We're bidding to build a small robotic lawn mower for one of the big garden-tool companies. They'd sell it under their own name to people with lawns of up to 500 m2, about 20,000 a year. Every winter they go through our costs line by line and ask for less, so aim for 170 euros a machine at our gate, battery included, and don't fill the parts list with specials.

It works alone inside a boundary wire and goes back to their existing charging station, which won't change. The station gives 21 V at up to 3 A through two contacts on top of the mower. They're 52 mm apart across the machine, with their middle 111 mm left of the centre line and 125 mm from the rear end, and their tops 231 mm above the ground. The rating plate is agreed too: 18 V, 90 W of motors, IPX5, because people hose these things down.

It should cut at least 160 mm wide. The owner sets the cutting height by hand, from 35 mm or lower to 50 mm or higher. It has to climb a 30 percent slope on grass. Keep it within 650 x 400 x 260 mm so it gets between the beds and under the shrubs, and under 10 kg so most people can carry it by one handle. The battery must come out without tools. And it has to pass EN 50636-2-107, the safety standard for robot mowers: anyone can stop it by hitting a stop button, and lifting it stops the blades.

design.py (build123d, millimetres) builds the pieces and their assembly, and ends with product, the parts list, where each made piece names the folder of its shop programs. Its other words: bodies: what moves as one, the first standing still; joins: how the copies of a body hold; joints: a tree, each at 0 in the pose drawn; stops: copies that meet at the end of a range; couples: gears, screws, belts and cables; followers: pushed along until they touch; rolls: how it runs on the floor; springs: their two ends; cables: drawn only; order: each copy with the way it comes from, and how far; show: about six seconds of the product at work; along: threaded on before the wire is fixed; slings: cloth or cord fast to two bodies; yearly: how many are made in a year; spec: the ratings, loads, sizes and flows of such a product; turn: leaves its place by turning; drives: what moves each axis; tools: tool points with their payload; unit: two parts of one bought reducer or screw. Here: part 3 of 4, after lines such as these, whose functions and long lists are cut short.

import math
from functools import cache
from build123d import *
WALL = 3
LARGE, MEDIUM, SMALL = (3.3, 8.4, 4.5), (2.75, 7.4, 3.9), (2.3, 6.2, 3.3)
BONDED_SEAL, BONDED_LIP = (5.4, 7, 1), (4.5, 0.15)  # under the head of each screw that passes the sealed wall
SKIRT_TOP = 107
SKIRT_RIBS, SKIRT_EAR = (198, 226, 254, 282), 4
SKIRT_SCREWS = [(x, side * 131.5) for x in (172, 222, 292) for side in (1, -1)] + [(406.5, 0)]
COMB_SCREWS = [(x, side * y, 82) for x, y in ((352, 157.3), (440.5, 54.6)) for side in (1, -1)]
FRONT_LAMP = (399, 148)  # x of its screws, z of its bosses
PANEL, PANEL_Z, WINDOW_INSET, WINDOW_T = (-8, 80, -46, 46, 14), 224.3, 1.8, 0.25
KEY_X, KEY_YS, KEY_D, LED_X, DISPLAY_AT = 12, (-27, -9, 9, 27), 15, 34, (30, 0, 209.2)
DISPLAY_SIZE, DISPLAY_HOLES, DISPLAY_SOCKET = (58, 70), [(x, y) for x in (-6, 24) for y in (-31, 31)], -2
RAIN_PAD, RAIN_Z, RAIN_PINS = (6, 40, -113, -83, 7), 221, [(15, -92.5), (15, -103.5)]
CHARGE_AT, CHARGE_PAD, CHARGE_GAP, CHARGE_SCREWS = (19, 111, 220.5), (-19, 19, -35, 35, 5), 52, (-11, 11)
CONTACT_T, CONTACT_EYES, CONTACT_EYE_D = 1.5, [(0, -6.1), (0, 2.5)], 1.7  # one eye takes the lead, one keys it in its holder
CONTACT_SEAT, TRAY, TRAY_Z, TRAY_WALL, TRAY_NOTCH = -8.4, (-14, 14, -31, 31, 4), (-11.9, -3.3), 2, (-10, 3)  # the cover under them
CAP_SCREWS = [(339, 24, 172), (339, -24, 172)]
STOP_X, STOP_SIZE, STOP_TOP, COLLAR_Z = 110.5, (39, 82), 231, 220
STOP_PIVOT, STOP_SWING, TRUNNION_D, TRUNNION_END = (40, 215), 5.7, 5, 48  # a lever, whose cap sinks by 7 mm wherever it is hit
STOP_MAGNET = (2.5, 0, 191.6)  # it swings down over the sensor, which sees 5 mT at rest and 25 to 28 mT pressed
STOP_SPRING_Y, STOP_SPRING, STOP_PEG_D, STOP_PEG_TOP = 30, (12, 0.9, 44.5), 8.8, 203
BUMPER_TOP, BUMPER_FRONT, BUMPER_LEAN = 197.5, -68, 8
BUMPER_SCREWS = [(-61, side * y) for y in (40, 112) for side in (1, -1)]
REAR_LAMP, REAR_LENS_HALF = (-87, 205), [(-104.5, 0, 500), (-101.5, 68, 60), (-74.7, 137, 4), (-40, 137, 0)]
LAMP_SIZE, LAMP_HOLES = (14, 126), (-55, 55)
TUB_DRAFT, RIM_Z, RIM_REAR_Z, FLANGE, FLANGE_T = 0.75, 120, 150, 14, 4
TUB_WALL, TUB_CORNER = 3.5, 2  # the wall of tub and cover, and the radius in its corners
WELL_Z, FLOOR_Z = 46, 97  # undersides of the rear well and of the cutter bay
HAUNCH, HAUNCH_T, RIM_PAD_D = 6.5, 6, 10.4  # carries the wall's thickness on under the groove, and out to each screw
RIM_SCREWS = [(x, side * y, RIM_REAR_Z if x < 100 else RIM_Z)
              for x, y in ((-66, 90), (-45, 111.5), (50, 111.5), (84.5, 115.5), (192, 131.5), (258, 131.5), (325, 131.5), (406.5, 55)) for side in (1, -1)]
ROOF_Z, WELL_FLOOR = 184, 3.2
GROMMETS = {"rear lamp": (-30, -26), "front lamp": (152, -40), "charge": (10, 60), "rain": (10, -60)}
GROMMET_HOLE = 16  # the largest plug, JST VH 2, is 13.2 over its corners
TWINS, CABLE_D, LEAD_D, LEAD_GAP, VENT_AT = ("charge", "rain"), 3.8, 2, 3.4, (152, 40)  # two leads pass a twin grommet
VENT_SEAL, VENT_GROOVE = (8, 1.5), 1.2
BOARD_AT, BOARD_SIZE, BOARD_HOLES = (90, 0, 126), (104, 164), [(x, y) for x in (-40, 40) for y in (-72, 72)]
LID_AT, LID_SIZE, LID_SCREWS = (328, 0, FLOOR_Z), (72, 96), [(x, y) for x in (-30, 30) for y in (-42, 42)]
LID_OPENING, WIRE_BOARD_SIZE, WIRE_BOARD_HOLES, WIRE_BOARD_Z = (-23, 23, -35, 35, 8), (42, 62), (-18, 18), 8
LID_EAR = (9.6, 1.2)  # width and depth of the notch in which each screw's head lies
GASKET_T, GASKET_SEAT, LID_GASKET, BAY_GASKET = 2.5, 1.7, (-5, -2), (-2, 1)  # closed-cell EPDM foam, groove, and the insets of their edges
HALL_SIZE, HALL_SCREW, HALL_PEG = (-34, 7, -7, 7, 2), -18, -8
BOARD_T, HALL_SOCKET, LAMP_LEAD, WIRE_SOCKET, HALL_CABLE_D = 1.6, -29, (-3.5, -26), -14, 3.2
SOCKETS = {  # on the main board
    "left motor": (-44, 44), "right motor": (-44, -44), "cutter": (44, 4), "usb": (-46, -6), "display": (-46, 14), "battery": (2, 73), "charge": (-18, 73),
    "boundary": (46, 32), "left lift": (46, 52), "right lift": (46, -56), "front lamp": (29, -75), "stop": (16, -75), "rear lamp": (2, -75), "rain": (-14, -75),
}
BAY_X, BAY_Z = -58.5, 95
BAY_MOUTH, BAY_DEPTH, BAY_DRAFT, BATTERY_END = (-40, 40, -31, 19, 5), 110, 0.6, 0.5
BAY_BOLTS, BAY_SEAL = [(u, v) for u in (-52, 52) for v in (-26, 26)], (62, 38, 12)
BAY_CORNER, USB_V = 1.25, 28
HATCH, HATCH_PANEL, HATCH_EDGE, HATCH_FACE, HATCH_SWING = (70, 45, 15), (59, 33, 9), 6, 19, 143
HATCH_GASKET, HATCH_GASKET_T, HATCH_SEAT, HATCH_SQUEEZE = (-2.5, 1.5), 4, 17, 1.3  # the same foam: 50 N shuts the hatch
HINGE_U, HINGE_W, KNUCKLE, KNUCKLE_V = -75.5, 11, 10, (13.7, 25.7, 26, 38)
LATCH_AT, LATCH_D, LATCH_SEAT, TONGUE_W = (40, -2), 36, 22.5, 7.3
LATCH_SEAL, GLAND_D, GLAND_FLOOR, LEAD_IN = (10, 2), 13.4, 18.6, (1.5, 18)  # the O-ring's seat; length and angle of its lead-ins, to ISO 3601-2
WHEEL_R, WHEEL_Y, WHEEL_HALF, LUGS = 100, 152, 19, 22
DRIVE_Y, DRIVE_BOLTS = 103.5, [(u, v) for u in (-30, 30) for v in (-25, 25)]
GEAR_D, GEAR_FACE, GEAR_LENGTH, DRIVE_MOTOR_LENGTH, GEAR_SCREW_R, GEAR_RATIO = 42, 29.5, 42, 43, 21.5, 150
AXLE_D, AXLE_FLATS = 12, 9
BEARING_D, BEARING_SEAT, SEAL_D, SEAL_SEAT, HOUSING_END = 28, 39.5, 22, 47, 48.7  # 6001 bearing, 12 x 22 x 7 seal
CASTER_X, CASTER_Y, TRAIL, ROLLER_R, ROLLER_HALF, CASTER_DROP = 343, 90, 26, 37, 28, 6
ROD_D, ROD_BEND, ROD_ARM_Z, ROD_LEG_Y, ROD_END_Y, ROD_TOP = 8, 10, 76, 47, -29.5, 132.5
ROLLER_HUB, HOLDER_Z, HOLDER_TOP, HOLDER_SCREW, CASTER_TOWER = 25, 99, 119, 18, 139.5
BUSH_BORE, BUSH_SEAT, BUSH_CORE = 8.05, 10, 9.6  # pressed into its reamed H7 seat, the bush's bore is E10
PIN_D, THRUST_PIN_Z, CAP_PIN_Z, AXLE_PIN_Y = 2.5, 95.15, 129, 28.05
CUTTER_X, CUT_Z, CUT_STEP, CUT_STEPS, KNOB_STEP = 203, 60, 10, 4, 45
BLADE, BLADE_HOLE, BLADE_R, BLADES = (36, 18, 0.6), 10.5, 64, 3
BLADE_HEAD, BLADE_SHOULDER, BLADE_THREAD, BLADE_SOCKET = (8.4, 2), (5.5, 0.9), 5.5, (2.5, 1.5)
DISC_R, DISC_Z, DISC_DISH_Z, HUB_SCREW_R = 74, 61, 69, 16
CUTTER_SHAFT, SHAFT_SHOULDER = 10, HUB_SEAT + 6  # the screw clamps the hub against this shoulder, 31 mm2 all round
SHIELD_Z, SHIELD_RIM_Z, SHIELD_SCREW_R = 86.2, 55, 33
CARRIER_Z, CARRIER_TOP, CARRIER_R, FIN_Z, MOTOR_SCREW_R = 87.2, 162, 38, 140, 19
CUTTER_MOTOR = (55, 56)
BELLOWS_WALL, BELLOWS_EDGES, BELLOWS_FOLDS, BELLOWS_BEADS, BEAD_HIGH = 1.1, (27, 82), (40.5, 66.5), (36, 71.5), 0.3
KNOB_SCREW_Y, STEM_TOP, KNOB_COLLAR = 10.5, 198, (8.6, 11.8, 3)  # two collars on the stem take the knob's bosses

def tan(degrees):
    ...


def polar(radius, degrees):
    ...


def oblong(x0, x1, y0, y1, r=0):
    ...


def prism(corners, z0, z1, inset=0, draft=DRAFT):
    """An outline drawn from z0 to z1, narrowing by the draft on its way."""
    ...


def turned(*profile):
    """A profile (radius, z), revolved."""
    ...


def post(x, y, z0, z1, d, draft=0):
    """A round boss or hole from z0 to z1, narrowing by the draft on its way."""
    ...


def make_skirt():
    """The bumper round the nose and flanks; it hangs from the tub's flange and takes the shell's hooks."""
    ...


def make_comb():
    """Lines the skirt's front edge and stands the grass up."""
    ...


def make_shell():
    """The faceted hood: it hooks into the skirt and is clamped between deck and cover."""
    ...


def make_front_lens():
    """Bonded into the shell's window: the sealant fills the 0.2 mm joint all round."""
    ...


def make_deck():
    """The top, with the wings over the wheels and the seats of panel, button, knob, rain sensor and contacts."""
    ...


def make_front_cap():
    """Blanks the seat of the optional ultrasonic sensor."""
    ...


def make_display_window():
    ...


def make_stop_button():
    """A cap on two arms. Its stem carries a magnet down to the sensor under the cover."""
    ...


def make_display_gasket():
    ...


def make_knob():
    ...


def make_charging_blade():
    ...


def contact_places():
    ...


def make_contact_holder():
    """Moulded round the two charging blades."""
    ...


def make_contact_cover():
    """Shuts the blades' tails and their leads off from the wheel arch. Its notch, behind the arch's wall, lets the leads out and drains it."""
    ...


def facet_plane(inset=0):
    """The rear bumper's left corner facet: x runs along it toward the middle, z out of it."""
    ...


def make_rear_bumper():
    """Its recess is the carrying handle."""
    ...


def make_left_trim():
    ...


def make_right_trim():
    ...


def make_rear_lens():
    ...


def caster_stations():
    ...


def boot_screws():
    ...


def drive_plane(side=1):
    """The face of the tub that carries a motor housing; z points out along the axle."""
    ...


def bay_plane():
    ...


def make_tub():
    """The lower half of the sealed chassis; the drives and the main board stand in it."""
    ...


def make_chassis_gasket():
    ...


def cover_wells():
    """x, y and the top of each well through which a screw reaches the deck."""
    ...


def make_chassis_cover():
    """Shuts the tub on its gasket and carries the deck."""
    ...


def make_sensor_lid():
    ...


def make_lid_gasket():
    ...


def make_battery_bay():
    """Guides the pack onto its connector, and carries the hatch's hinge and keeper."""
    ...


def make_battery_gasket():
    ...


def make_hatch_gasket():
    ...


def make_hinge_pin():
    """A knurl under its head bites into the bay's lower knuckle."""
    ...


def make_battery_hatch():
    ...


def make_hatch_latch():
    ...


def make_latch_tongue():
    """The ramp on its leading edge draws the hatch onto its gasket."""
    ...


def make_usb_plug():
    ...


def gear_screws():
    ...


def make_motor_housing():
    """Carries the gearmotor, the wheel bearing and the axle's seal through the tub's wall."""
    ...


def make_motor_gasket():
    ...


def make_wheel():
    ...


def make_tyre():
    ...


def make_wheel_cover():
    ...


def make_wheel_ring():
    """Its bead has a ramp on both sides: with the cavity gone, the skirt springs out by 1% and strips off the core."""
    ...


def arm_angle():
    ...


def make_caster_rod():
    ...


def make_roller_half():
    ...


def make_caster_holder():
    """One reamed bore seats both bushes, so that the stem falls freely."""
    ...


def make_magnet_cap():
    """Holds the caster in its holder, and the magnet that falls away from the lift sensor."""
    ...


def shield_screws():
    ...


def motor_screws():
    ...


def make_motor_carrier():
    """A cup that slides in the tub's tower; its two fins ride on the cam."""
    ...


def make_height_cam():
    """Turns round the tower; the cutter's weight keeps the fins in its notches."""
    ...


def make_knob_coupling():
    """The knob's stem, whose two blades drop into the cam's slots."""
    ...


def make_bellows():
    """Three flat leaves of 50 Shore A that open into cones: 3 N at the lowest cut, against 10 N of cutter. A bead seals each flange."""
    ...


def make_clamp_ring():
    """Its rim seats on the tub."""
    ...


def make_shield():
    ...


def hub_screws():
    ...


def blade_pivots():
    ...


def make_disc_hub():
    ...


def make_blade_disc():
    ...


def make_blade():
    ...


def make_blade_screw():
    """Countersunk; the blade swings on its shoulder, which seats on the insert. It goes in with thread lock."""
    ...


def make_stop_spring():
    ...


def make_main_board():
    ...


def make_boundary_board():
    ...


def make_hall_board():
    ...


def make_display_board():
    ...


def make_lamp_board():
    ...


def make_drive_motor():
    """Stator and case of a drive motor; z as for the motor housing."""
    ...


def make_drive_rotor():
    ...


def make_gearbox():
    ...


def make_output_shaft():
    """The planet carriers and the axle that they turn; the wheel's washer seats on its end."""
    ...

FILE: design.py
def make_cutter_motor():
    face, r, bore = CARRIER_Z + WALL, CUTTER_MOTOR[0] / 2, CUTTER_SHAFT / 2 + 0.05
    top = face + CUTTER_MOTOR[1]
    with BuildPart() as motor:
        add(turned((bore, face - 2), (10.95, face - 2), (10.95, face), (r, face), (r, top - 1.5), (r - 1.5, top), (0, top), (0, top - 2), (bore, top - 2),
                   (bore, top - 9), (15, top - 9), (15, face + 9), (bore, face + 9)))
        add([post(x, y, face - 1, face + 8, 4) for x, y in motor_screws()], mode=Mode.SUBTRACT)
    return motor.part

def make_cutter_rotor():
    """The shaft ends 0.5 short of the hub's face, so that the washer bears on the hub."""
    face, end, r = CARRIER_Z + WALL, DISC_DISH_Z - 2.5, CUTTER_SHAFT / 2
    top = face + CUTTER_MOTOR[1]
    with BuildPart() as rotor:
        add(turned((2, end), (3.5, end), (4, end + 0.5), (4, SHAFT_SHOULDER), (r, SHAFT_SHOULDER), (r, face + 10), (14.5, face + 10), (14.5, top - 10),
                   (r, top - 10), (r, top - 2.1), (0, top - 2.1), (0, end + 11), (2, end + 11)))
        add(prism(oblong(3, 5, -5, 5), 60, SHAFT_SHOULDER, draft=0), mode=Mode.SUBTRACT)
    return rotor.part


def make_battery():
    """Five 18650 cells and their protection board in a case."""
    middle = (BAY_MOUTH[2] + BAY_MOUTH[3]) / 2
    with BuildPart() as pack:
        add(prism(oblong(*BAY_MOUTH), BATTERY_END, -BAY_DEPTH, 0.28, BAY_DRAFT))
        fillet(pack.edges().group_by(Axis.Z)[0], 2)
        add([prism(oblong(u - 0.5, u + 0.5, middle - 5, middle + 5), -BAY_DEPTH - 1, -BAY_DEPTH + 11, draft=0) for u in (-12, 0, 12)], mode=Mode.SUBTRACT)
        add(prism(oblong(-21, 5, middle - 17, middle + 17, 4), 5, -15, draft=3), mode=Mode.SUBTRACT)
        add(prism(oblong(-22, 6, middle - 2, middle + 2), BATTERY_END, -3, draft=0))  # the bar by which it is pulled out
    return pack.part


def make_battery_connector():
    foot = -BAY_DEPTH - 10
    with BuildPart() as connector:
        add(prism(oblong(-29, 29, -8, 8, 3), foot - 2, foot, draft=0))
        add(prism(oblong(-16.5, 16.5, -6.5, 6.5, 1), foot, -BAY_DEPTH - 0.2, draft=0))
        add([prism(oblong(u - 0.5, u + 0.5, -4, 4), foot - 7, -BAY_DEPTH + 10, draft=0) for u in (-12, 0, 12)])
        add([post(u, 0, foot - 3, foot + 1, SMALL[2]) for u in (-24, 24)], mode=Mode.SUBTRACT)
    return connector.part


def make_usb_socket():
    """USB type A: the mouth is 12.5 x 5.12."""
    with BuildPart() as socket:
        add([prism(oblong(-9.5, 9.5, -5.2, 5.2, 1), 0, 1.2, draft=0), prism(oblong(-8, 8, -4, 4), -20, 0, draft=0)])
        for side in (1, -1):  # a sprung catch on each side
            add(Plane.XZ * prism([(side * 8, -WALL, 0), (side * 8.6, -WALL, 0), (side * 8, -WALL - 3, 0)], -4, 4, draft=0))
            add([prism(oblong(side * 6.25, side * 7.1, -5, 5), -14, -0.5, draft=0),
                 prism(oblong(side * 6.25, side * 9, -5, 5), -0.5, 0, draft=0)], mode=Mode.SUBTRACT)
        add(prism(oblong(-6.25, 6.25, -2.56, 2.56), -8, 2, draft=0), mode=Mode.SUBTRACT)
        add(prism(oblong(-5.5, 5.5, 0.2, 2), -8, 0.6, draft=0))
    return socket.part


# ---------------------------------------------------------------- standard parts

def screw(d, length, head, high, point=0, recess="cross"):
    dome = {"cross": [(0.5, 0), (0.5, 0.45), (0.43, 0.8), (0.3, 1)], "socket": [(0.5, 0), (0.5, 0.2), (0.4, 0.65), (0.24, 1)]}[recess]
    crown = [(head * r, high * z) for r, z in dome]
    with BuildPart() as part:
        add(turned((0, -length), (d * (0.1 if point else 0.38), -length), (d / 2, (point or d * 0.12) - length), (d / 2, 0), *crown, (0, high)))
        with BuildSketch(Plane.XY.offset(high)):
            if recess == "cross":
                Rectangle(d * 0.95, d * 0.22)
                Rectangle(d * 0.22, d * 0.95)
            else:
                RegularPolygon(d * 0.3, 6, major_radius=False)
        extrude(amount=-high * 0.6, mode=Mode.SUBTRACT)
    return part.part


def tapping(d, length):
    return screw(d, length, d * 1.9, d * 0.83, d * 0.8)


def button_head(d, length):
    return screw(d, length, d * 1.9, d * 0.55, recess="socket")


def nut(d, flats, high, collar=0):
    with BuildPart() as part:
        with BuildSketch():
            RegularPolygon(flats / 2, 6, major_radius=False)
        extrude(amount=high)
        if collar:
            add(post(0, 0, high, high + collar, flats - 0.4, 15))
        add(post(0, 0, -1, 10, d), mode=Mode.SUBTRACT)
    return part.part


def ring(bore, outside, high):
    with BuildPart() as part:
        with BuildSketch():
            Circle(outside / 2)
            if bore:
                Circle(bore / 2, mode=Mode.SUBTRACT)
        extrude(amount=high)
    return part.part


def revolved(*profile):
    with BuildPart() as part:
        add(turned(*profile))
    return part.part


def o_ring(bore, cord):
    with BuildPart() as part:
        Torus((bore + cord) / 2, cord / 2)
    return part.part


def shaft_seal(d):
    """Type A, d x 22 x 7; the air side lies on z = 0."""
    r, h = d / 2, 11 - d / 2
    case = [(0.93, 0), (1, 0.1), (1, 0.9), (0.93, 1), (0.76, 1), (0.72, 0.95), (0.72, 0.28)]
    lip = [(0.3, 0.28), (0.25, 0.42), (0.3, 0.56), (0.36, 0.88), (0.3, 0.95), (0.23, 0.95), (0, 0.72), (0.205, 0.28), (0.22, 0)]
    return revolved(*[(r + a * h, b * 7) for a, b in case], *[(r + a * 7, b * 7) for a, b in lip])


def make_seal_lip():
    """The rubber inside a bonded seal's steel ring."""
    (web, _, high), (bore, proud) = BONDED_SEAL, BONDED_LIP
    r, w = bore / 2, web / 2 - 0.01
    half = [(r, 0.3 * high), (r + 0.1, -proud), (r + 0.25, -proud), (w, 0)]
    return revolved(*half, *[(x, high - z) for x, z in half[::-1]])


def make_ring_terminal():
    with BuildPart() as terminal:
        with BuildSketch():
            Circle(2.8)
            with Locations((4, 0)):
                Rectangle(8, 3)
            Circle(1.6, mode=Mode.SUBTRACT)
        extrude(amount=0.8)
        with Locations((9, 0, 1.5)):
            Cylinder(1.5, 6, rotation=(0, 90, 0))
    return terminal.part


def slotted_pin(d, length):
    with BuildPart() as pin:
        Cylinder(d / 2, length)
        chamfer(pin.edges().filter_by(GeomType.CIRCLE), d / 5, d / 10)
        Cylinder(d * 0.3, length, mode=Mode.SUBTRACT)
        with Locations((0, -d / 2)):
            Box(0.3, d, length, mode=Mode.SUBTRACT)
    return pin.part


def make_axle_cap():
    with BuildPart() as cap:
        add(turned((7.6, 0), (8, 0), (8, 2.2), (6.2, 4.3), (3.3, 5.8), (0, 6.3), (0, 5.9), (3.2, 5.4), (6, 4), (7.6, 2.1)))
    return cap.part


def make_axle_cap_washer():
    with BuildPart() as washer:
        add(turned((7.3, 0), (7.6, 0), (7.6, 0.25), (3.85, 1.4), (3.85, 1.1)))
        with PolarLocations(4.5, 6):
            Box(2, 1.2, 6, mode=Mode.SUBTRACT)
    return washer.part


def make_vent():
    with BuildPart() as vent:
        add(turned((2.2, -5.4), (2.8, -5.4), (3.35, -3.9), (3.35, -TUB_WALL), (3, -TUB_WALL), (3, 0), (4, 0), (4, VENT_GROOVE), (5.9, VENT_GROOVE), (5.9, 0.3),
                   (6.7, 0.3), (6.7, 2.4), (5.8, 3), (0, 3), (0, 2), (2.2, 2)))
        with Locations((0, 0, -3.5)):
            Box(1.2, 8, 5, mode=Mode.SUBTRACT)
    return vent.part


def grommet(d, *holes):
    """Split down one side: it is wrapped round a finished lead, and the cover's hole squeezes it shut."""
    r = GROMMET_HOLE / 2
    with BuildPart() as part:
        add(turned((0, 2), (r + 1.2, 2), (r + 2, 1.2), (r + 2, 0), (r, 0), (r, -3), (r + 0.7, -3), (r + 0.7, -3.4), (r - 0.6, -5.5), (0, -5.5)))
        add([post(0, y, -6, 3, d) for y in holes], mode=Mode.SUBTRACT)
    return part.part


# ---------------------------------------------------------------- where the copies sit

OVER = Rot(180, 0, 0)
SIDES = (1, -1)
CUTTER = Pos(CUTTER_X, 0)
BAY = bay_plane().location
LATCH = BAY * Pos(LATCH_AT)
DRIVES = [drive_plane(side).location for side in SIDES]
WHEELS = [drive * Pos(0, 0, WHEEL_Y - DRIVE_Y) for drive in DRIVES]
CASTERS = [Pos(x, y) for x, y in caster_stations()]
AXLES = [caster * Pos(-TRAIL, 0, ROLLER_R) * Rot(90, 0, 0) for caster in CASTERS]  # z points to the axle's free end
STEMS = [caster * Rot(0, 0, arm_angle()) for caster in CASTERS]
HALLS = [caster * Pos(0, 0, CASTER_TOWER) for caster in CASTERS] + [Plane((STOP_X, 0, ROOF_Z - TUB_WALL), (0, 1, 0), (0, 0, -1)).location]
LAMPS = [Pos(FRONT_LAMP[0], 0, FRONT_LAMP[1] - 2 - BOARD_T), Pos(REAR_LAMP[0], 0, REAR_LAMP[1]) * Rot(0, 180, 0)]
WIRE_BOARD = Pos(LID_AT) * Pos(0, 0, WIRE_BOARD_Z)
BAY_MIDDLE = (BAY_MOUTH[2] + BAY_MOUTH[3]) / 2
RAIN_SEAT = RAIN_Z - 3
ON_SEAL = Pos(0, 0, BONDED_SEAL[2])
STOP_SPRINGS = [(STOP_X, side * STOP_SPRING_Y, ROOF_Z) for side in SIDES]


def upward(x, y, z):
    """A screw that goes in from below."""
    return Pos(x, y, z) * OVER


# Where a screw passes the sealed wall
GEARBOX_SEATS = [drive * Pos(x, y, GEAR_FACE + 3.5) for drive in DRIVES for x, y in gear_screws()]
HOUSING_SEATS = [drive * Pos(u, v, 4) for drive in DRIVES for u, v in DRIVE_BOLTS]
KNOB_SEATS = [CUTTER * upward(0, side * KNOB_SCREW_Y, STEM_TOP - 2.6) for side in SIDES]
MOTOR_SEATS = [CUTTER * upward(x, y, CARRIER_Z) for x, y in motor_screws()]
DECK_SEATS = [upward(x, y, z - WELL_FLOOR) for x, y, z in cover_wells()]
SEALED_SEATS = GEARBOX_SEATS + HOUSING_SEATS + KNOB_SEATS + MOTOR_SEATS + DECK_SEATS


def mirrored(point):
    return Vector(point.X, -point.Y, point.Z)


def wall_inside(face, z):
    """How deep the tub's drafted wall is, under a pad that stands out by face, at the height z."""
    return face + TUB_WALL + (RIM_Z - z) * tan(TUB_DRAFT) + 0.03


if __name__ == "__main__":
    large_16, medium_16, medium_13, small_13, small_9 = tapping(4.2, 16), tapping(3.5, 16), tapping(3.5, 13), tapping(2.9, 13), tapping(2.9, 9.5)
    seal_ring, seal_lip, m4_washer = ring(*BONDED_SEAL), make_seal_lip(), ring(4.3, 9, 0.8)
    m4_10, m4_16, lock_nut, m8_washer = button_head(4, 10), button_head(4, 16), nut(4, 7, 3.2, 1.8), ring(8.4, 16, 1.6)
    bush = revolved((BUSH_BORE / 2, 1), (7.5, 1), (7.5, 0), (BUSH_SEAT / 2, 0), (BUSH_SEAT / 2, -5.7), (BUSH_SEAT / 2 - 0.3, -6.5), (BUSH_BORE / 2, -6.5))
    single_grommet, twin_grommet = grommet(CABLE_D, 0), grommet(LEAD_D, -LEAD_GAP / 2, LEAD_GAP / 2)
    magnet, spring_pin, roller_half = ring(0, 6, 3), slotted_pin(PIN_D, 12), make_roller_half()
    housing, stator, rotor, gearbox, output_shaft = make_motor_housing(), make_drive_motor(), make_drive_rotor(), make_gearbox(), make_output_shaft()
    wheel, tyre, wheel_cover, wheel_ring = make_wheel(), make_tyre(), make_wheel_cover(), make_wheel_ring()
    rod, holder, magnet_cap, axle_cap, cap_washer = make_caster_rod(), make_caster_holder(), make_magnet_cap(), make_axle_cap(), make_axle_cap_washer()
    hall_board, lamp_board, stop_spring, terminal = make_hall_board(), make_lamp_board(), make_stop_spring(), make_ring_terminal()
    blade, blade_screw, charging_blade = make_blade(), make_blade_screw(), make_charging_blade()
    facet = facet_plane()
    assembly = Compound(children=[
        Location() * make_tub(),  # Tub-1
        Location() * make_chassis_gasket(),  # Chassis gasket-1
        Location() * make_chassis_cover(),  # Chassis cover-1
        *[upward(x, y, z - HAUNCH_T) * large_16 for x, y, z in RIM_SCREWS],  # Rim screw
        *[upward(x, y, ROOF_Z - TUB_WALL) * single_grommet for name, (x, y) in GROMMETS.items() if name not in TWINS],  # Grommet
        *[upward(*GROMMETS[name], ROOF_Z - TUB_WALL) * twin_grommet for name in TWINS],  # Twin grommet
        Pos(*VENT_AT, ROOF_Z) * make_vent(),  # Vent-1
        Pos(*VENT_AT, ROOF_Z + VENT_GROOVE / 2) * o_ring(*VENT_SEAL),  # Vent seal-1
        *[seat * seal_ring for seat in SEALED_SEATS],  # Screw seal ring
        *[seat * seal_lip for seat in SEALED_SEATS],  # Screw seal lip
        Pos(BOARD_AT) * make_main_board(),  # Main board-1
        *[Pos(BOARD_AT) * Pos(x, y, BOARD_T) * small_9 for x, y in BOARD_HOLES],  # Main board screw
        Pos(LID_AT) * make_sensor_lid(),  # Sensor lid-1
        Pos(LID_AT) * Pos(0, 0, -GASKET_SEAT) * make_lid_gasket(),  # Lid gasket-1
        *[Pos(LID_AT) * upward(x, y, LID_EAR[1] - WALL) * medium_13 for x, y in LID_SCREWS],  # Lid screw
        WIRE_BOARD * make_boundary_board(),  # Boundary board-1
        *[WIRE_BOARD * Pos(0, y, BOARD_T) * small_9 for y in WIRE_BOARD_HOLES],  # Boundary board screw
        *[place * hall_board for place in HALLS],  # Hall board
        *[place * Pos(HALL_SCREW, 0, BOARD_T) * medium_13 for place in HALLS],  # Hall board screw

        *[drive * housing for drive in DRIVES],  # Motor housing
        *[drive * stator for drive in DRIVES],  # Drive motor
        *[drive * rotor for drive in DRIVES],  # Drive rotor
        *[drive * gearbox for drive in DRIVES],  # Gearbox
        *[drive * output_shaft for drive in DRIVES],  # Output shaft
        *[drive * Pos(0, 0, BEARING_SEAT - 8) * ring(17.7, BEARING_D, 8) for drive in DRIVES],  # Bearing outer ring
        *[drive * Pos(0, 0, BEARING_SEAT - 8) * ring(AXLE_D, 17.1, 8) for drive in DRIVES],  # Bearing inner ring
        *[drive * Pos(0, 0, SEAL_SEAT) * OVER * shaft_seal(AXLE_D) for drive in DRIVES],  # Axle seal
        *[drive * Pos(0, 0, GASKET_SEAT - GASKET_T) * make_motor_gasket() for drive in DRIVES],  # Motor gasket
        *[seat * ON_SEAL * m4_10 for seat in GEARBOX_SEATS],  # Gearbox screw
        *[seat * ON_SEAL * m4_16 for seat in HOUSING_SEATS],  # Housing bolt
        *[drive * upward(u, v, -wall_inside(0.5, WHEEL_R + v)) * Rot(0, 0, 30) * lock_nut for drive in DRIVES for u, v in DRIVE_BOLTS],  # Housing nut
        *[place * wheel for place in WHEELS],  # Wheel
        *[place * tyre for place in WHEELS],  # Tyre
        *[place * Pos(0, 0, 15) * ring(5.3, 15, 1) for place in WHEELS],  # Wheel washer
        *[place * Pos(0, 0, 16) * button_head(5, 12) for place in WHEELS],  # Wheel screw
        *[place * wheel_cover for place in WHEELS],  # Wheel cover
        *[place * wheel_ring for place in WHEELS],  # Wheel ring

        *[caster * holder for caster in CASTERS],  # Caster holder
        *[caster * upward(x, 0, HOLDER_Z) * medium_13 for caster in CASTERS for x in (-HOLDER_SCREW, HOLDER_SCREW)],  # Holder screw
        *[caster * Pos(0, 0, HOLDER_TOP) * bush for caster in CASTERS],  # Upper bush
        *[caster * upward(0, 0, HOLDER_Z) * bush for caster in CASTERS],  # Lower bush
        *[caster * rod for caster in CASTERS],  # Caster rod
        *[caster * Pos(0, 0, THRUST_PIN_Z + PIN_D / 2) * m8_washer for caster in CASTERS],  # Thrust washer
        *[stem * Pos(0, 0, THRUST_PIN_Z) * Rot(0, 90, 0) * spring_pin for stem in STEMS],  # Thrust pin
        *[stem * magnet_cap for stem in STEMS],  # Magnet cap
        *[stem * Pos(0, 0, CAP_PIN_Z) * Rot(0, 90, 0) * spring_pin for stem in STEMS],  # Cap pin
        *[caster * Pos(0, 0, ROD_TOP) * magnet for caster in CASTERS],  # Lift magnet
        *[axle * turn * roller_half for axle in AXLES for turn in (Location(), OVER)],  # Roller half
        *[axle * upward(0, 0, -ROLLER_HUB - 0.2) * m8_washer for axle in AXLES],  # Axle washer
        *[caster * Pos(-TRAIL, AXLE_PIN_Y, ROLLER_R) * spring_pin for caster in CASTERS],  # Axle pin
        *[axle * Pos(0, 0, ROLLER_HUB + 0.3) * cap_washer for axle in AXLES],  # Axle cap washer
        *[axle * Pos(0, 0, ROLLER_HUB + 0.3) * axle_cap for axle in AXLES],  # Axle cap

        CUTTER * make_height_cam(),  # Height cam-1
        CUTTER * make_knob_coupling(),  # Knob coupling-1
        CUTTER * Pos(0, 0, 173.3) * o_ring(37, 2.5),  # Knob seal-1
        CUTTER * make_knob(),  # Knob-1
        *[seat * ON_SEAL * large_16 for seat in KNOB_SEATS],  # Knob screw
        CUTTER * make_motor_carrier(),  # Motor carrier-1
        CUTTER * make_cutter_motor(),  # Cutter motor-1
        CUTTER * make_cutter_rotor(),  # Cutter rotor-1
        CUTTER * Pos(0, 0, CARRIER_Z - 6) * shaft_seal(CUTTER_SHAFT),  # Cutter seal-1
        *[seat * ON_SEAL * m4_10 for seat in MOTOR_SEATS],  # Cutter motor screw
        CUTTER * make_bellows(),  # Bellows-1
        CUTTER * make_clamp_ring(),  # Clamp ring-1
        *[CUTTER * upward(x, y, FLOOR_Z - BELLOWS_WALL - 3) * medium_16 for x, y in boot_screws()],  # Clamp ring screw
        CUTTER * make_shield(),  # Shield-1
        *[CUTTER * upward(x, y, SHIELD_Z - WALL) * medium_16 for x, y in shield_screws()],  # Shield screw
        CUTTER * make_disc_hub(),  # Disc hub-1
        CUTTER * Pos(0, 0, DISC_DISH_Z - 4) * ring(4.3, 12, 1),  # Hub washer-1
        CUTTER * upward(0, 0, DISC_DISH_Z - 4) * m4_10,  # Hub screw-1
        CUTTER * make_blade_disc(),  # Blade disc-1
        *[CUTTER * upward(x, y, DISC_DISH_Z) * m4_washer for x, y in hub_screws()],  # Disc washer
        *[CUTTER * upward(x, y, DISC_DISH_Z - 0.8) * m4_10 for x, y in hub_screws()],  # Disc screw
        *[CUTTER * upward(x, y, DISC_Z) * revolved((2, 0), (2.5, 0), (2.5, -6), (2, -6)) for x, y in blade_pivots()],  # Blade insert
        *[CUTTER * Rot(0, 0, 360 / BLADES * k) * Pos(BLADE_R, 0, CUT_Z) * blade for k in range(BLADES)],  # Blade
        *[CUTTER * upward(x, y, DISC_Z - BLADE_SHOULDER[1]) * blade_screw for x, y in blade_pivots()],  # Blade screw

        BAY * make_battery_bay(),  # Battery bay-1
        BAY * Pos(0, 0, GASKET_SEAT - GASKET_T) * make_battery_gasket(),  # Battery gasket-1
        *[BAY * Pos(u, v, WALL) * m4_16 for u, v in BAY_BOLTS],  # Bay bolt
        *[BAY * upward(u, v, -wall_inside(0.5, BAY_Z + v)) * Rot(0, 0, 30) * lock_nut for u, v in BAY_BOLTS],  # Bay nut
        BAY * Pos(0, BAY_MIDDLE) * make_battery_connector(),  # Battery connector-1
        *[BAY * upward(side * 24, BAY_MIDDLE, -BAY_DEPTH - 12) * small_9 for side in SIDES],  # Connector screw
        BAY * Pos(0, USB_V, WALL) * make_usb_socket(),  # USB socket-1
        BAY * Pos(0, USB_V, WALL + 1.2) * make_usb_plug(),  # USB plug-1
        BAY * make_battery(),  # Battery-1
        BAY * make_battery_hatch(),  # Battery hatch-1
        BAY * Pos(0, 0, HATCH_SEAT - HATCH_GASKET_T) * make_hatch_gasket(),  # Hatch gasket-1
        BAY * Pos(HINGE_U, -KNUCKLE_V[3], HINGE_W) * Rot(90, 0, 0) * make_hinge_pin(),  # Hinge pin-1
        LATCH * make_hatch_latch(),  # Hatch latch-1
        LATCH * Pos(0, 0, GLAND_FLOOR + LATCH_SEAL[1] / 2 + 0.2) * o_ring(*LATCH_SEAL),  # Latch seal-1
        LATCH * Pos(0, 0, TONGUE_W) * make_latch_tongue(),  # Latch tongue-1
        LATCH * Pos(0, 0, TONGUE_W - 0.8) * m4_washer,  # Latch washer-1
        LATCH * upward(0, 0, TONGUE_W - 0.8) * medium_13,  # Latch screw-1

        Location() * make_skirt(),  # Skirt-1
        *[upward(x, y, SKIRT_TOP - SKIRT_EAR) * large_16 for x, y in SKIRT_SCREWS],  # Skirt screw
        Location() * make_comb(),  # Comb-1
        *[upward(x, y, z - 2.5) * medium_13 for x, y, z in COMB_SCREWS],  # Comb screw
        Location() * make_shell(),  # Shell-1
        Location() * make_front_lens(),  # Front lens-1
        *[place * lamp_board for place in LAMPS],  # Lamp board
        *[upward(FRONT_LAMP[0], y, FRONT_LAMP[1] - 2 - BOARD_T) * small_9 for y in LAMP_HOLES],  # Front lamp screw
        *[upward(REAR_LAMP[0], y, REAR_LAMP[1] - BOARD_T) * small_9 for y in LAMP_HOLES],  # Rear lamp screw
        Location() * make_front_cap(),  # Front cap-1
        *[upward(x, y, z - 2.5) * small_9 for x, y, z in CAP_SCREWS],  # Front cap screw
        Location() * make_deck(),  # Deck-1
        *[seat * ON_SEAL * large_16 for seat in DECK_SEATS],  # Deck screw
        Pos(0, 0, PANEL_Z - WINDOW_T) * make_display_window(),  # Display window-1
        Pos(0, 0, ROOF_Z) * make_display_gasket(),  # Display gasket-1
        Pos(DISPLAY_AT) * make_display_board(),  # Display board-1
        *[Pos(DISPLAY_AT) * upward(x, y, 0) * small_9 for x, y in DISPLAY_HOLES],  # Display screw
        Pos(STOP_X, 0) * make_stop_button(),  # Stop button-1
        Pos(STOP_X, 0) * Pos(STOP_MAGNET) * magnet,  # Stop magnet-1
        *[Pos(at) * stop_spring for at in STOP_SPRINGS],  # Stop spring
        *[Pos(x, y, RAIN_SEAT) * screw(3, 10, 5.6, 2.4) for x, y in RAIN_PINS],  # Rain electrode
        *[Pos(x, y, RAIN_SEAT - WALL) * Rot(0, 180, 0) * terminal for x, y in RAIN_PINS],  # Rain terminal
        *[upward(x, y, RAIN_SEAT - WALL - 0.8) * nut(3, 5.5, 2.4, 1.6) for x, y in RAIN_PINS],  # Rain nut
        Pos(CHARGE_AT) * make_contact_holder(),  # Contact holder-1
        *[Pos(CHARGE_AT) * place * charging_blade for place in contact_places()],  # Charging blade
        Pos(CHARGE_AT) * make_contact_cover(),  # Contact cover-1
        *[Pos(CHARGE_AT) * upward(0, y, TRAY_Z[0]) * small_13 for y in CHARGE_SCREWS],  # Contact screw
        Location() * make_rear_bumper(),  # Rear bumper-1
        Location() * make_rear_lens(),  # Rear lens-1
        *[upward(x, y, BUMPER_TOP - 2.6) * large_16 for x, y in BUMPER_SCREWS],  # Bumper screw
        facet.location * make_left_trim(),  # Left trim-1
        Plane(mirrored(facet.origin), -mirrored(facet.x_dir), mirrored(facet.z_dir)).location * make_right_trim(),  # Right trim-1
    ])


# ---------------------------------------------------------------- the product

UP, DOWN, AHEAD, BEHIND, LEFT, RIGHT = [0, 0, 1], [0, 0, -1], [1, 0, 0], [-1, 0, 0], [0, 1, 0], [0, -1, 0]
DECK_GREY, SKIRT_GREY, ORANGE, RED, BLACK = "#55585a plastic", "#45484c plastic", "#e8500a plastic", "#b81f1f plastic", "#1c1c1e plastic"
GEARMOTOR = "brushless motor 18 V 20 W with Hall sensors and planetary gearbox 42 mm, 150:1, 3 N m, 35 rpm"
CUTTER_DRIVE = "brushless motor 55 mm, 18 V 50 W, 3200 rpm, with Hall sensors, shaft 10 mm stepped to 8"
WHEEL_TORQUE, WHEEL_PEAK, WHEEL_RPM, DISC_RPM = 3, 4.5, 35, 3200

MADE = {
    "Tub": ("PC-ABS", BLACK), "Chassis cover": ("PC-ABS", BLACK), "Sensor lid": ("PC-ABS", BLACK), "Battery bay": ("PC-ABS V0", BLACK),
    "Bellows": ("rubber EPDM", "black rubber"), "USB plug": ("rubber EPDM", "black rubber"),
    **{f"{name} gasket": ("foam", "black rubber") for name in ("Chassis", "Lid", "Battery", "Hatch", "Motor", "Display")},
    "Skirt": ("ASA", SKIRT_GREY), "Comb": ("PP", BLACK), "Shell": ("ASA", ORANGE), "Deck": ("ASA", DECK_GREY), "Front cap": ("ASA", DECK_GREY),
    "Front lens": ("PC", "#d8dad8 plastic"), "Rear lens": ("PC", "#7a0f18 plastic"), "Display window": ("PC", "#6a6a68 plastic"),
    "Rear bumper": ("ASA", SKIRT_GREY), "Left trim": ("ASA", "#84888c plastic"), "Right trim": ("ASA", "#84888c plastic"),
    "Stop button": ("ASA", RED), "Stop spring": ("stainless steel 304", "stainless steel"), "Knob": ("ASA", SKIRT_GREY),
    "Contact holder": ("PA6", BLACK), "Contact cover": ("ASA", BLACK), "Charging blade": ("brass C260", "nickel"),
    "Battery hatch": ("ASA", DECK_GREY), "Hatch latch": ("acetal (POM)", RED), "Latch tongue": ("PA6-GF30", BLACK),
    "Hinge pin": ("stainless steel 304", "stainless steel"),
    "Motor housing": ("aluminium A380", "aluminium"), "Wheel": ("PP-GF30", BLACK), "Tyre": ("TPE", "black rubber"), "Wheel cover": ("ASA", "#505357 plastic"),
    "Wheel ring": ("ASA", "#9ea3a8 plastic"),
    "Caster rod": ("stainless steel 304", "stainless steel"), "Roller half": ("ASA", BLACK), "Caster holder": ("acetal (POM)", BLACK),
    "Magnet cap": ("acetal (POM)", BLACK),
    "Height cam": ("acetal (POM)", "white plastic"), "Knob coupling": ("acetal (POM)", BLACK), "Motor carrier": ("PA6-GF30", BLACK),
    "Clamp ring": ("PA6-GF30", BLACK),
    "Shield": ("PP-GF30", BLACK), "Blade disc": ("PA6-GF30", "#2c2d30 plastic"), "Disc hub": ("aluminium A380", "aluminium"),
    "Blade": ("stainless steel 420", "stainless steel"), "Blade screw": ("bolt steel 23MnB4", "zinc steel"),
    **{f"{name} board": ("FR4", "green plastic") for name in ("Main", "Boundary", "Hall", "Display", "Lamp")},
}
FILMS = {"Display window": {"flexible": True}}  # the keys are pressed through it
STANDARD = {
    "TAPPING 4.2x16": ["Deck screw", "Rim screw", "Skirt screw", "Bumper screw", "Knob screw"], "TAPPING 3.5x16": ["Clamp ring screw", "Shield screw"],
    "TAPPING 3.5x13": ["Lid screw", "Holder screw", "Latch screw", "Comb screw", "Hall board screw"],
    "TAPPING 2.9x9.5": ["Main board screw", "Boundary board screw", "Connector screw", "Front lamp screw", "Rear lamp screw", "Front cap screw",
                        "Display screw"], "TAPPING 2.9x13": ["Contact screw"],
    "ISO7380 M4x10 with locking patch": ["Gearbox screw", "Cutter motor screw", "Hub screw", "Disc screw"], "ISO7380 M5x12 with locking patch": ["Wheel screw"],
    "ISO7380 M4x16": ["Housing bolt", "Bay bolt"], "ISO7045 M3x10 stainless": ["Rain electrode"],
    "ISO10511 M4": ["Housing nut", "Bay nut"], "ISO10511 M3 stainless": ["Rain nut"], "ISO7089 M8 stainless": ["Thrust washer", "Axle washer"],
    "ISO7089 M4": ["Latch washer", "Disc washer"],
    "INSERT M4x6": ["Blade insert"], "MAGNET 6x3": ["Lift magnet", "Stop magnet"],  # grade N42, north pole toward the sensor
    "BEARING 6001": ["Bearing outer ring", "Bearing inner ring"], "ORING 37x2.5": ["Knob seal"], "ORING 10x2": ["Latch seal"], "ORING 8x1.5": ["Vent seal"],
}


def unit(name, material, finish, grams, **more):
    return {"bought": name, "material": material, "finish": finish, "grams": grams, **more}


def tapped(d, pitch, places, mouth, end):
    return [{"male": False, "d": d, "pitch": pitch, "from": [x, y, mouth], "to": [x, y, end]} for x, y in places]


SHAFT_END, MOTOR_FACE = WHEEL_Y + 15 - DRIVE_Y, CARRIER_Z + WALL
SPRING_PIN = unit("slotted spring pin ISO 8752 2.5 x 12, heavy duty, stainless", "stainless spring steel 301", "stainless steel", 0.27, flexible=True)
SCREW_SEAL = "bonded seal M4, 4.5 x 7 x 1, nitrile"
BUSH = unit("flanged plain bush 8 x 10 x 7.5, flange 15, plastic", "filled pa6 with solid lubricant", "dark grey plastic", 0.45)
UNITS = {
    "Drive motor": unit(GEARMOTOR, "steel", "zinc steel", 240),
    "Drive rotor": unit(GEARMOTOR, "steel", "steel", 85),
    "Gearbox": unit(GEARMOTOR, "steel", "blackened steel", 230, threads=tapped(4, 0.7, gear_screws(), GEAR_FACE, GEAR_FACE - 7)),
    "Output shaft": unit(GEARMOTOR, "steel", "steel", 215, threads=tapped(5, 0.8, [(0, 0)], SHAFT_END, SHAFT_END - 14)),
    "Cutter motor": unit(CUTTER_DRIVE, "steel", "blackened steel", 430, threads=tapped(4, 0.7, motor_screws(), MOTOR_FACE, MOTOR_FACE + 8)),
    "Cutter rotor": unit(CUTTER_DRIVE, "steel", "steel", 180, threads=tapped(4, 0.7, [(0, 0)], DISC_DISH_Z - 2.5, DISC_DISH_Z + 8.5)),
    "Battery": unit("lithium-ion battery pack 18 V 2.0 Ah, five 18650 cells, with protection board and thermistor", "ABS", "black plastic", 400),
    "Battery connector": unit("battery pack blade connector, 3 poles, 15 A", "PA6", "black plastic", 9),
    "USB socket": unit("USB type A panel socket, snap-in", "PA6", "black plastic", 6),
    "Axle seal": unit("rotary shaft seal 12 x 22 x 7, type A, nbr", "rubber", "black rubber", 4.1),
    "Cutter seal": unit("rotary shaft seal 10 x 22 x 7, type A, nbr", "rubber", "black rubber", 4.5),
    "Grommet": unit("split push-in sealing grommet for a 16 mm hole, one cable of 3.8 mm, IP66", "rubber", "black rubber", 1.9, flexible=True),
    "Twin grommet": unit("split push-in sealing grommet for a 16 mm hole, two leads of 2 mm, IP66", "rubber", "black rubber", 1.9, flexible=True),
    "Vent": unit("snap-in membrane vent plug for a 6 mm hole, IP67", "PA6", "black plastic", 0.5, flexible=True),
    "Wheel washer": unit("large or penny washer ISO7093 M5, 15 x 1, zinc steel", "mild steel", "zinc steel", 1.2),
    "Hub washer": unit("large or penny washer ISO7093 M4, 12 x 1, zinc steel", "mild steel", "zinc steel", 0.8),
    "Axle cap": unit("push-on axle cap 8 mm, domed, steel", "zinc steel", "chrome", 1.3),
    "Axle cap washer": unit("push-on axle cap 8 mm, domed, steel", "spring steel", "zinc steel", 0.24, flexible=True),
    "Rain terminal": unit("crimp ring terminal M3, 0.5 mm2, bare", "copper", "tin", 0.4),
    "Screw seal ring": unit(SCREW_SEAL, "zinc steel", "zinc steel", 0.12), "Screw seal lip": unit(SCREW_SEAL, "rubber", "black rubber", 0.01),
    "Thrust pin": SPRING_PIN, "Cap pin": SPRING_PIN, "Axle pin": SPRING_PIN,
    "Upper bush": BUSH, "Lower bush": BUSH,  # longer than the caster's drop, so the cap and the washer keep them in
}

def copies(name, count, first=1):
    return [f"{name}-{k}" for k in range(first, first + count)]


def numbered(k, *names):
    return [f"{name}-{k}" for name in names]


def seals(seats):
    return [name for seat in seats for name in numbered(SEALED_SEATS.index(seat) + 1, "Screw seal ring", "Screw seal lip")]


def put(what, way=None, travel=20):
    step = {"put": [what] if isinstance(what, str) else what}
    return {**step, "from": list(way), "travel": travel} if way else step


def group(name, *steps):
    return {"group": name, "steps": list(steps)}


def at(place, x=0, y=0, z=0):
    return [round(v, 3) for v in (place * Pos(x, y, z)).position]


def joint(name, kind, on, place, axis, **more):
    return {"name": name, "type": kind, "on": on, "moves": name, "at": place, "axis": axis, **more}


def drive_steps(k, side):
    out, back = [0, side, 0], [0, -side, 0]
    return [
        group(f"gearmotor {k}", put(numbered(k, "Output shaft", "Gearbox", "Drive motor", "Drive rotor")),
              put(numbered(k, "Bearing outer ring", "Bearing inner ring"), out, 45)),  # a sleeve on the inner ring, drawn by the shaft's M5 thread
        group(f"drive {k}", put(f"Motor housing-{k}"), put(f"Axle seal-{k}", back, 55),
              put(f"@gearmotor {k}", back, 70), put(seals(GEARBOX_SEATS[4 * k - 4:4 * k]), out),  # the gearbox's pilot presses on the outer ring
              put(copies("Gearbox screw", 4, 4 * k - 3), out), put(f"Motor gasket-{k}", back, 65)),
        put(f"@drive {k}", out, 80), put(seals(HOUSING_SEATS[4 * k - 4:4 * k]), out), put(copies("Housing bolt", 4, 4 * k - 3), out),
        put(copies("Housing nut", 4, 4 * k - 3), back, 12),
    ]


def caster_steps(k):
    sideways = [*polar(-1, arm_angle()), 0]
    return [
        group(f"holder {k}", put(f"Caster holder-{k}"), put(f"Upper bush-{k}", UP), put(f"Lower bush-{k}", DOWN)),
        group(f"stem {k}", put(f"Caster rod-{k}"), put(f"Thrust pin-{k}", sideways), put(f"Axle pin-{k}", DOWN), put(f"Thrust washer-{k}", UP, 40),
              put(f"@holder {k}", UP, 40),
              put(f"Lift magnet-{k}", UP), put(f"Magnet cap-{k}", UP), put(f"Cap pin-{k}", sideways)),
        put(f"@stem {k}", DOWN, 50), put(copies("Holder screw", 2, 2 * k - 1), DOWN),
        group(f"roller {k}", put(f"Roller half-{2 * k}"), put(f"Roller half-{2 * k - 1}", RIGHT)),
        put(f"Axle washer-{k}", RIGHT, 60), put(f"@roller {k}", RIGHT, 60), put(numbered(k, "Axle cap washer", "Axle cap"), RIGHT, 10),
    ]


def wheel_steps(k, side):
    out = [0, side, 0]
    return [
        group(f"wheel {k}", put(f"Wheel-{k}"), {"put": [f"Tyre-{k}"], "in_place": "poured"}),  # the tread is injection moulded over the wheel
        put(f"@wheel {k}", out, 50),
        put(f"Wheel washer-{k}", out), put(f"Wheel screw-{k}", out), put(f"Wheel cover-{k}", out), put(f"Wheel ring-{k}", out),
    ]


def heading(before, point, after):
    """A cable runs straight through a grommet, and evenly round every other point."""
    come, go = Vector(point) - Vector(before), Vector(after) - Vector(point)
    return DOWN if come.X == come.Y == 0 and come.Z < 0 or go.X == go.Y == 0 and go.Z < 0 else list(come.normalized() + go.normalized())


def cable(d, finish, first, last, *points, body="frame"):
    """A lead through points, from the way in which it leaves its first end to the way in which it enters the other."""
    ways = [first, *map(heading, points, points[1:], points[2:]), last]
    return {"d": d, "finish": finish, "through": [["frame" if k else body, list(point), way] for k, (point, way) in enumerate(zip(points, ways))]}


def socket(name):
    """The mouth of a socket on the main board."""
    return at(Pos(BOARD_AT), *SOCKETS[name], BOARD_T + 7)


def through_roof(name, side=0):
    x, y = GROMMETS[name]
    return [(x, y + side * LEAD_GAP / 2, ROOF_Z + rise) for rise in (2, -6)]


def over(name, pole=0):
    """A cable comes straight down on its socket, or a lead on one pole of it."""
    x, y, z = socket(name)
    return (x + pole, y, z + 6), (x + pole, y, z)


def in_tray(*points):
    """Points in the contact cover, level with the blades' eyes."""
    return [at(Pos(CHARGE_AT), x, y, CONTACT_EYES[0][1]) for x, y in points]


def rear_loop(side, lead):
    """The slack of twin leads on one side of the mower; lead is 1 for the upper one."""
    return [(x, side * y, z + lead * 1.5) for x, y, z in ((0, 60, 165), (-22, 64, 161), (-31, 76, 158), (-20, 87, 158), (29, 82, 161), (59, 75, 156))]


NAMED_SIDES = [(1, "left", 1), (2, "right", -1)]
ROOF_SEALS = copies("Grommet", len(GROMMETS) - len(TWINS)) + copies("Twin grommet", len(TWINS))
LIFT = CUT_STEP * (CUT_STEPS - 1)
KNOB_RANGE = KNOB_STEP * (CUT_STEPS - 1)

product = {
    "name": "Robotic lawn mower",
    "yearly": 20000,
    "pieces": {
        **{name: {"folder": name.lower().replace(" ", "_"), "material": material, "finish": finish, **FILMS.get(name, {})}
           for name, (material, finish) in MADE.items()},
        **{name: {"bought": size} for size, names in STANDARD.items() for name in names},
        **UNITS,
    },
    "bodies": {
        "frame": ["Tub-1"],
        **{f"{s} wheel": numbered(k, "Output shaft", "Bearing inner ring", "Wheel", "Tyre", "Wheel washer", "Wheel screw", "Wheel cover", "Wheel ring")
           for k, s, _ in NAMED_SIDES},
        **{f"{s} rotor": [f"Drive rotor-{k}"] for k, s, _ in NAMED_SIDES},
        **{f"{s} caster": numbered(k, "Caster rod", "Thrust washer", "Thrust pin", "Magnet cap", "Cap pin", "Lift magnet", "Axle washer", "Axle pin",
                                   "Axle cap", "Axle cap washer") for k, s, _ in NAMED_SIDES},
        **{f"{s} roller": copies("Roller half", 2, 2 * k - 1) for k, s, _ in NAMED_SIDES},
        "height knob": numbered(1, "Knob", "Knob coupling", "Height cam") + copies("Knob screw", 2) + seals(KNOB_SEATS),
        "cutter lift": numbered(1, "Motor carrier", "Cutter motor", "Cutter seal", "Shield") + copies("Cutter motor screw",
            4) + seals(MOTOR_SEATS) + copies("Shield screw", 4),
        "blade disc": numbered(1, "Cutter rotor", "Disc hub", "Hub washer", "Hub screw", "Blade disc") + copies("Disc screw", 3) + copies("Disc washer",
            3) + copies("Blade insert", BLADES) + copies("Blade screw", BLADES),
        **{f"blade {k}": [f"Blade-{k}"] for k in range(1, BLADES + 1)},
        "stop button": numbered(1, "Stop button", "Stop magnet"),
        "hatch": numbered(1, "Battery hatch", "Latch seal", "Hatch gasket"),
        "latch": numbered(1, "Hatch latch", "Latch tongue", "Latch washer", "Latch screw"),
        "battery": ["Battery-1"],
    },
    "joins": [
        *[[f"{a}-{k}", f"{b}-{k}", how] for k in (1, 2) for a, b, how in (
            ("Tyre", "Wheel", "overmould"), ("Wheel ring", "Wheel", "snap"), ("Axle seal", "Motor housing", "press"),
            ("Bearing outer ring", "Motor housing", "press"),
            ("Bearing inner ring", "Output shaft", "press"), ("Upper bush", "Caster holder", "press"), ("Lower bush", "Caster holder", "press"),
            ("Thrust pin", "Caster rod", "press"),
            ("Cap pin", "Caster rod", "press"), ("Axle pin", "Caster rod", "press"), ("Axle cap washer", "Caster rod", "press"))],
        *[[f"Roller half-{k}", f"Roller half-{k + 1}", "weld"] for k in (1, 3)],
        *[["Contact holder-1", name, "overmould"] for name in copies("Charging blade", 2)],
        *[[name, "Blade disc-1", "press"] for name in copies("Blade insert", BLADES)],  # knurled, and melted in
        *[[name, "Chassis cover-1", "snap"] for name in ROOF_SEALS], ["Vent-1", "Chassis cover-1", "snap"],
        ["Cutter seal-1", "Motor carrier-1", "press"], ["Stop magnet-1", "Stop button-1", "glue"], ["Hinge pin-1", "Battery bay-1", "press"],
        ["Shell-1", "Skirt-1", "snap"], ["Display window-1", "Deck-1", "glue"], ["Left trim-1", "Rear bumper-1", "glue"],
        ["Right trim-1", "Rear bumper-1", "glue"],
        ["USB socket-1", "Battery bay-1", "snap"], ["USB plug-1", "USB socket-1", "press"], ["Hatch gasket-1", "Battery hatch-1", "glue"],
        ["Front lens-1", "Shell-1", "glue"], ["Display gasket-1", "Chassis cover-1", "glue"],
    ],
    "joints": [
        *[joint(f"{s} wheel", "hinge", "frame", at(WHEELS[k - 1]), LEFT) for k, s, _ in NAMED_SIDES],
        *[joint(f"{s} rotor", "hinge", "frame", at(DRIVES[k - 1], z=-30), LEFT) for k, s, _ in NAMED_SIDES],
        *[joint(f"{s} caster", "turn-slide", "frame", at(CASTERS[k - 1], z=HOLDER_Z + 10), UP, range={"slide": [-CASTER_DROP, 0]}, lifted=True)
          for k, s, _ in NAMED_SIDES],
        *[joint(f"{s} roller", "hinge", f"{s} caster", at(AXLES[k - 1]), LEFT) for k, s, _ in NAMED_SIDES],
        joint("height knob", "hinge", "frame", at(CUTTER, z=ROOF_Z), UP, range=[0, KNOB_RANGE],
              holds_by=["Knob seal-1", "Knob coupling-1"]),  # and by the fins in the cam's notches
        joint("cutter lift", "slide", "frame", at(CUTTER, z=FIN_Z), UP, range=[-LIFT - 0.2, 1.3]),
        joint("blade disc", "hinge", "cutter lift", at(CUTTER, z=MOTOR_FACE), UP),
        *[joint(f"blade {k}", "hinge", "blade disc", at(CUTTER, x, y, CUT_Z + BLADE[2] / 2), UP, holds_by="load") for k, (x, y) in enumerate(blade_pivots(), 1)],
        joint("stop button", "hinge", "frame", [STOP_PIVOT[0], 0, STOP_PIVOT[1]], LEFT, range=[0, STOP_SWING]),
        joint("hatch", "hinge", "frame", at(BAY, HINGE_U, 0, HINGE_W), DOWN, range=[0, HATCH_SWING], after={"latch": 90}, holds_by="hand"),
        joint("latch", "hinge", "hatch", at(LATCH, z=15), BEHIND, range=[0, 90], holds_by=["Latch seal-1", "Hatch latch-1"]),
        joint("battery", "slide", "frame", at(BAY, 0, BAY_MIDDLE, -50), BEHIND, range=[0, BAY_DEPTH + 20], comes_out=True, after={"hatch": HATCH_SWING}),
    ],
    "stops": [
        *[{"joint": "height knob", "at": end, "between": ["Height cam-1", "Tub-1"]} for end in (0, KNOB_RANGE)],
        {"joint": "cutter lift", "at": -LIFT - 0.2, "between": ["Motor carrier-1", "Tub-1"]},
        {"joint": "cutter lift", "at": 1.3, "between": ["Motor carrier-1", "Knob coupling-1"]},
        {"joint": "stop button", "at": 0, "between": ["Stop button-1", "Deck-1"]},
        {"joint": "stop button", "at": STOP_SWING, "between": ["Stop button-1", "Chassis cover-1"]},
        *[{"joint": "latch", "at": end, "between": ["Latch tongue-1", "Battery hatch-1"]} for end in (0, 90)],
        {"joint": "hatch", "at": HATCH_SWING, "between": ["Battery hatch-1", "Tyre-1"]},
        {"joint": "battery", "at": 0, "between": ["Battery-1", "Battery bay-1"]},
    ],
    "couples": [{"follows": f"{s} rotor", "drive": f"{s} wheel", "ratio": GEAR_RATIO, "between": numbered(k, "Drive rotor", "Output shaft"), "unit": True}
                for k, s, _ in NAMED_SIDES],
    "followers": [{"joint": "cutter lift", "between": ["Motor carrier-1", "Height cam-1"], "toward": -1}],
    "slings": [["Bellows-1", "frame", "cutter lift"]],  # a rubber bellows that never comes taut
    "springs": [{"copy": f"Stop spring-{k}", "from": ["frame", [x, y, z]], "to": ["stop button", [x, y, z + STOP_SPRING[2]]]}
                for k, (x, y, z) in enumerate(STOP_SPRINGS, 1)],
    "rolls": {"along": AHEAD, "wheels": [[f"{s} wheel", f"Tyre-{k}"] for k, s, _ in NAMED_SIDES] + [[f"{s} roller", *copies("Roller half", 2, 2 * k - 1)]
        for k, s, _ in NAMED_SIDES]},
    "drives": [
        *[{"joint": f"{s} wheel", "by": numbered(k, "Drive motor", "Drive rotor"), "rated": WHEEL_TORQUE, "peak": WHEEL_PEAK, "speed": WHEEL_RPM * 6}
          for k, s, _ in NAMED_SIDES],
        {"joint": "blade disc", "by": numbered(1, "Cutter motor", "Cutter rotor"), "rated": 0.15, "peak": 0.25, "speed": DISC_RPM * 6},
    ],
    "tools": [{"on": "Blade disc-1", "at": at(CUTTER, z=CUT_Z), "payload_kg": 0}],  # a mower carries no load
    # The electrics
    # 18 V rail: the battery, 2 Ah, through the 15 A fuse and the main switch, a transistor; 1.5 A on average, 6.4 A with all motors at their rating, 10.5 A at peak.
    # The power key or the charger closes the switch, and the controller holds it. Open, it cuts every rail, and the pack gives only microamps.
    # Charging: 21 V 3 A from the station, which is a product of its own, through the two blades, a 5 A fuse, a transistor, a shunt and a blocking diode.
    # The controller switches that transistor off when the pack is too hot or cold, or the current too high.
    # 5 V rail, 1.2 A, from the step-down converter; each lamp has a switch and a 200 mA resettable fuse in its plus wire, the USB host socket a 0.85 A limiter.
    # 3.3 V rail, 0.5 A, from the linear regulator: controller and sensors; the display has a 100 mA resettable fuse and a bus of its own.
    # Wheel motors (1.2 A, limited to 1.9 A) and cutter motor (3.6 A at 78% efficiency, limited to 6.2 A): each has a driver with six 35 A transistors and a shunt,
    # by an 8-core cable that also carries the Hall signals. The controller reads the three currents, and so feels a soft obstacle or a clogged disc.
    # Stop button and both lift sensors: two Hall switches each, by a 4-core cable. One tells the controller; the other works a latch without it.
    # A touch of the button turns off the high side of all three bridges and shorts the windings, until the start key is pressed. There are no mechanical brakes.
    # Both casters hanging brake the disc alone, until the controller arms it anew; one caster in a hollow stops nothing, and the wheels can always back out.
    # Boundary coils, display and keys, rain electrodes, lamps and USB: one cable each, to a keyed socket of its own on the main board.
    # The display lies within the seal. The lamp boards lie outside it: their leads are soldered in, and they are dipped whole.
    # Every lead is finished with its plug, and passes the cover's roof before its split grommet is pushed in from inside.
    # The loops let the cutter sink, and the top rise by 80 mm so that its plugs can be pulled.
    "cables": [
        cable(4.5, "red plastic", AHEAD, DOWN, (68.5, 0, 89), (86, 11, 94), (92, 46, 107), (104, 83, 118), (118, 96, 136), (116, 90, 153),
              (101, 78, 156), *over("battery")),
        *[cable(4.5, "black plastic", UP, DOWN, (0, side * 56, 121), (5, side * 53, 142), (30, side * 49, 159), *over(f"{s} motor"))
          for _, s, side in NAMED_SIDES],
        cable(4.5, "black plastic", UP, DOWN, (CUTTER_X, 0, MOTOR_FACE + CUTTER_MOTOR[1]), (197, 0, 159.5), (184, 0, 165), (169, 0, 165.6), (151, 0, 165.4),
              (134, -10, 162), (97, -17, 159), (87, -1, 161), (97, 14, 163), (123, 11, 160), *over("cutter"), body="cutter lift"),
        cable(CABLE_D, "grey plastic", UP, DOWN, at(WIRE_BOARD, WIRE_SOCKET, 0, BOARD_T + 7), (306, 14, 132), (253, 60, 134), (190, 66, 147),
              (153, 45, 160), *over("boundary")),
        *[cable(HALL_CABLE_D, "grey plastic", UP, DOWN, at(HALLS[k - 1], HALL_SOCKET, 0, BOARD_T + 4.3), (308, side * 89, 155), (251, side * 82, 150),
                (166, side * 63, 156), *over(f"{s} lift")) for k, s, side in NAMED_SIDES],
        cable(HALL_CABLE_D, "grey plastic", DOWN, DOWN, at(HALLS[2], HALL_SOCKET, 0, BOARD_T + 4.3), (106, -27, 158), (90, -18, 149), (72, -20, 146),
              (64, -34, 146), (74, -48, 148), (96, -64, 156), *over("stop")),
        cable(CABLE_D, "grey plastic", DOWN, DOWN, at(Pos(DISPLAY_AT), DISPLAY_SOCKET, 0, -7), at(Pos(DISPLAY_AT), DISPLAY_SOCKET, 0, -30),
              (38, 9, 162), (71, 40, 164), (96, 57, 161), (109, 43, 160), (97, 25, 159), (61, 23, 160), *over("display")),
        cable(LEAD_D, "red plastic", BEHIND, DOWN, *in_tray((0, CHARGE_GAP / 2 - 1.8), (-9.3, 14), (-9.5, 0), (-9.3, -14), (-7.5, -33)),
              *through_roof("charge", -1), *rear_loop(1, -1), *over("charge", 2)),
        cable(LEAD_D, "black plastic", RIGHT, DOWN, *in_tray((0, -CHARGE_GAP / 2 - 0.75), (0, -31)), (13.5, 66, 199),
              *through_roof("charge", 1), *rear_loop(1, 1), *over("charge", -2)),
        *[cable(LEAD_D, "white plastic", BEHIND, DOWN, (x - 12, y, RAIN_SEAT - WALL - 1.5), (1.5 * side - 7.5, y + 10, 207 + side),
                (4.5 + 3 * side, -69 - side, 199 + side * 2), *through_roof("rain", side), *rear_loop(-1, side), *over("rain", side))
          for (x, y), side in zip(RAIN_PINS, SIDES)],
        cable(CABLE_D, "grey plastic", AHEAD, DOWN, at(LAMPS[1], *LAMP_LEAD, BOARD_T + 2), (-46, LAMP_LEAD[1], 201.4), *through_roof("rear lamp"),
              (-15, -27, 162), (22, -29, 162), (60, -20, 167), (84, -24, 162), (90, -39, 162), (83, -58, 163), (84, -69, 158), *over("rear lamp")),
        cable(CABLE_D, "grey plastic", BEHIND, DOWN, at(LAMPS[0], *LAMP_LEAD, BOARD_T + 2), (370, -29, 166), (347, -47, 169), (292, -44, 178),
              (260, -42, 188), (200, -39, 192), (162, -38, 200),
              *through_roof("front lamp"), (157, -43, 165), (171, -66, 151), (171, -80, 147), (155, -96, 146), (130, -85, 157), *over("front lamp")),
        cable(3.5, "black plastic", AHEAD, DOWN, at(BAY, 0, USB_V, WALL - 20), (-10, 0, 130), (25, -1, 157), *over("usb")),
    ],
    "order": [
        put("Tub-1"),
        *drive_steps(1, 1), *drive_steps(2, -1),
        group("bay", put("Battery bay-1"), put("Battery connector-1", AHEAD), put(copies("Connector screw", 2), AHEAD), put("USB socket-1", BEHIND, 40),
              put("USB plug-1", BEHIND), put("Battery gasket-1", AHEAD, 135)),
        put("@bay", BEHIND, 145), put(copies("Bay bolt", 4), BEHIND, 30), put(copies("Bay nut", 4), AHEAD, 12),
        put(copies("Hall board", 2), UP), put(copies("Hall board screw", 2), UP),
        group("lid", put("Sensor lid-1"), put("Lid gasket-1", UP), put("Boundary board-1", UP), put(copies("Boundary board screw", 2), UP)),
        put("@lid", DOWN), put(copies("Lid screw", 4), DOWN),
        put("Height cam-1", UP, 60),
        group("cutter", put("Motor carrier-1"), put("Cutter seal-1", UP, 85), put(numbered(1, "Cutter motor", "Cutter rotor"), UP, 100),
              put(seals(MOTOR_SEATS), DOWN), put(copies("Cutter motor screw", 4), DOWN)),
        put("@cutter", UP, 110),
        put("Bellows-1", DOWN, 35), put("Clamp ring-1", DOWN, 35), put(copies("Clamp ring screw", 6), DOWN),
        put("Main board-1", UP, 40), put(copies("Main board screw", 4), UP),
        put("Chassis gasket-1", UP, 60),
        group("contacts", put(copies("Charging blade", 2)), put("Contact holder-1", DOWN)),  # the holder is moulded round the blades
        group("button", put("Stop button-1"), put("Stop magnet-1", DOWN)),
        group("bumper", put("Rear bumper-1"), put("Left trim-1", facet_plane().z_dir), put("Right trim-1", mirrored(facet_plane().z_dir))),
        group("shell", put("Shell-1"), put("Front lens-1", AHEAD, 100), put("Lamp board-1", DOWN, 50), put(copies("Front lamp screw", 2), DOWN),
              put("Front cap-1", UP), put(copies("Front cap screw", 2), DOWN)),
        group("cover", put("Chassis cover-1"), put("Display gasket-1", UP, 35), put("Vent seal-1", UP), put("Vent-1", UP), put("Hall board-3", DOWN, 80),
              put("Hall board screw-3", DOWN)),
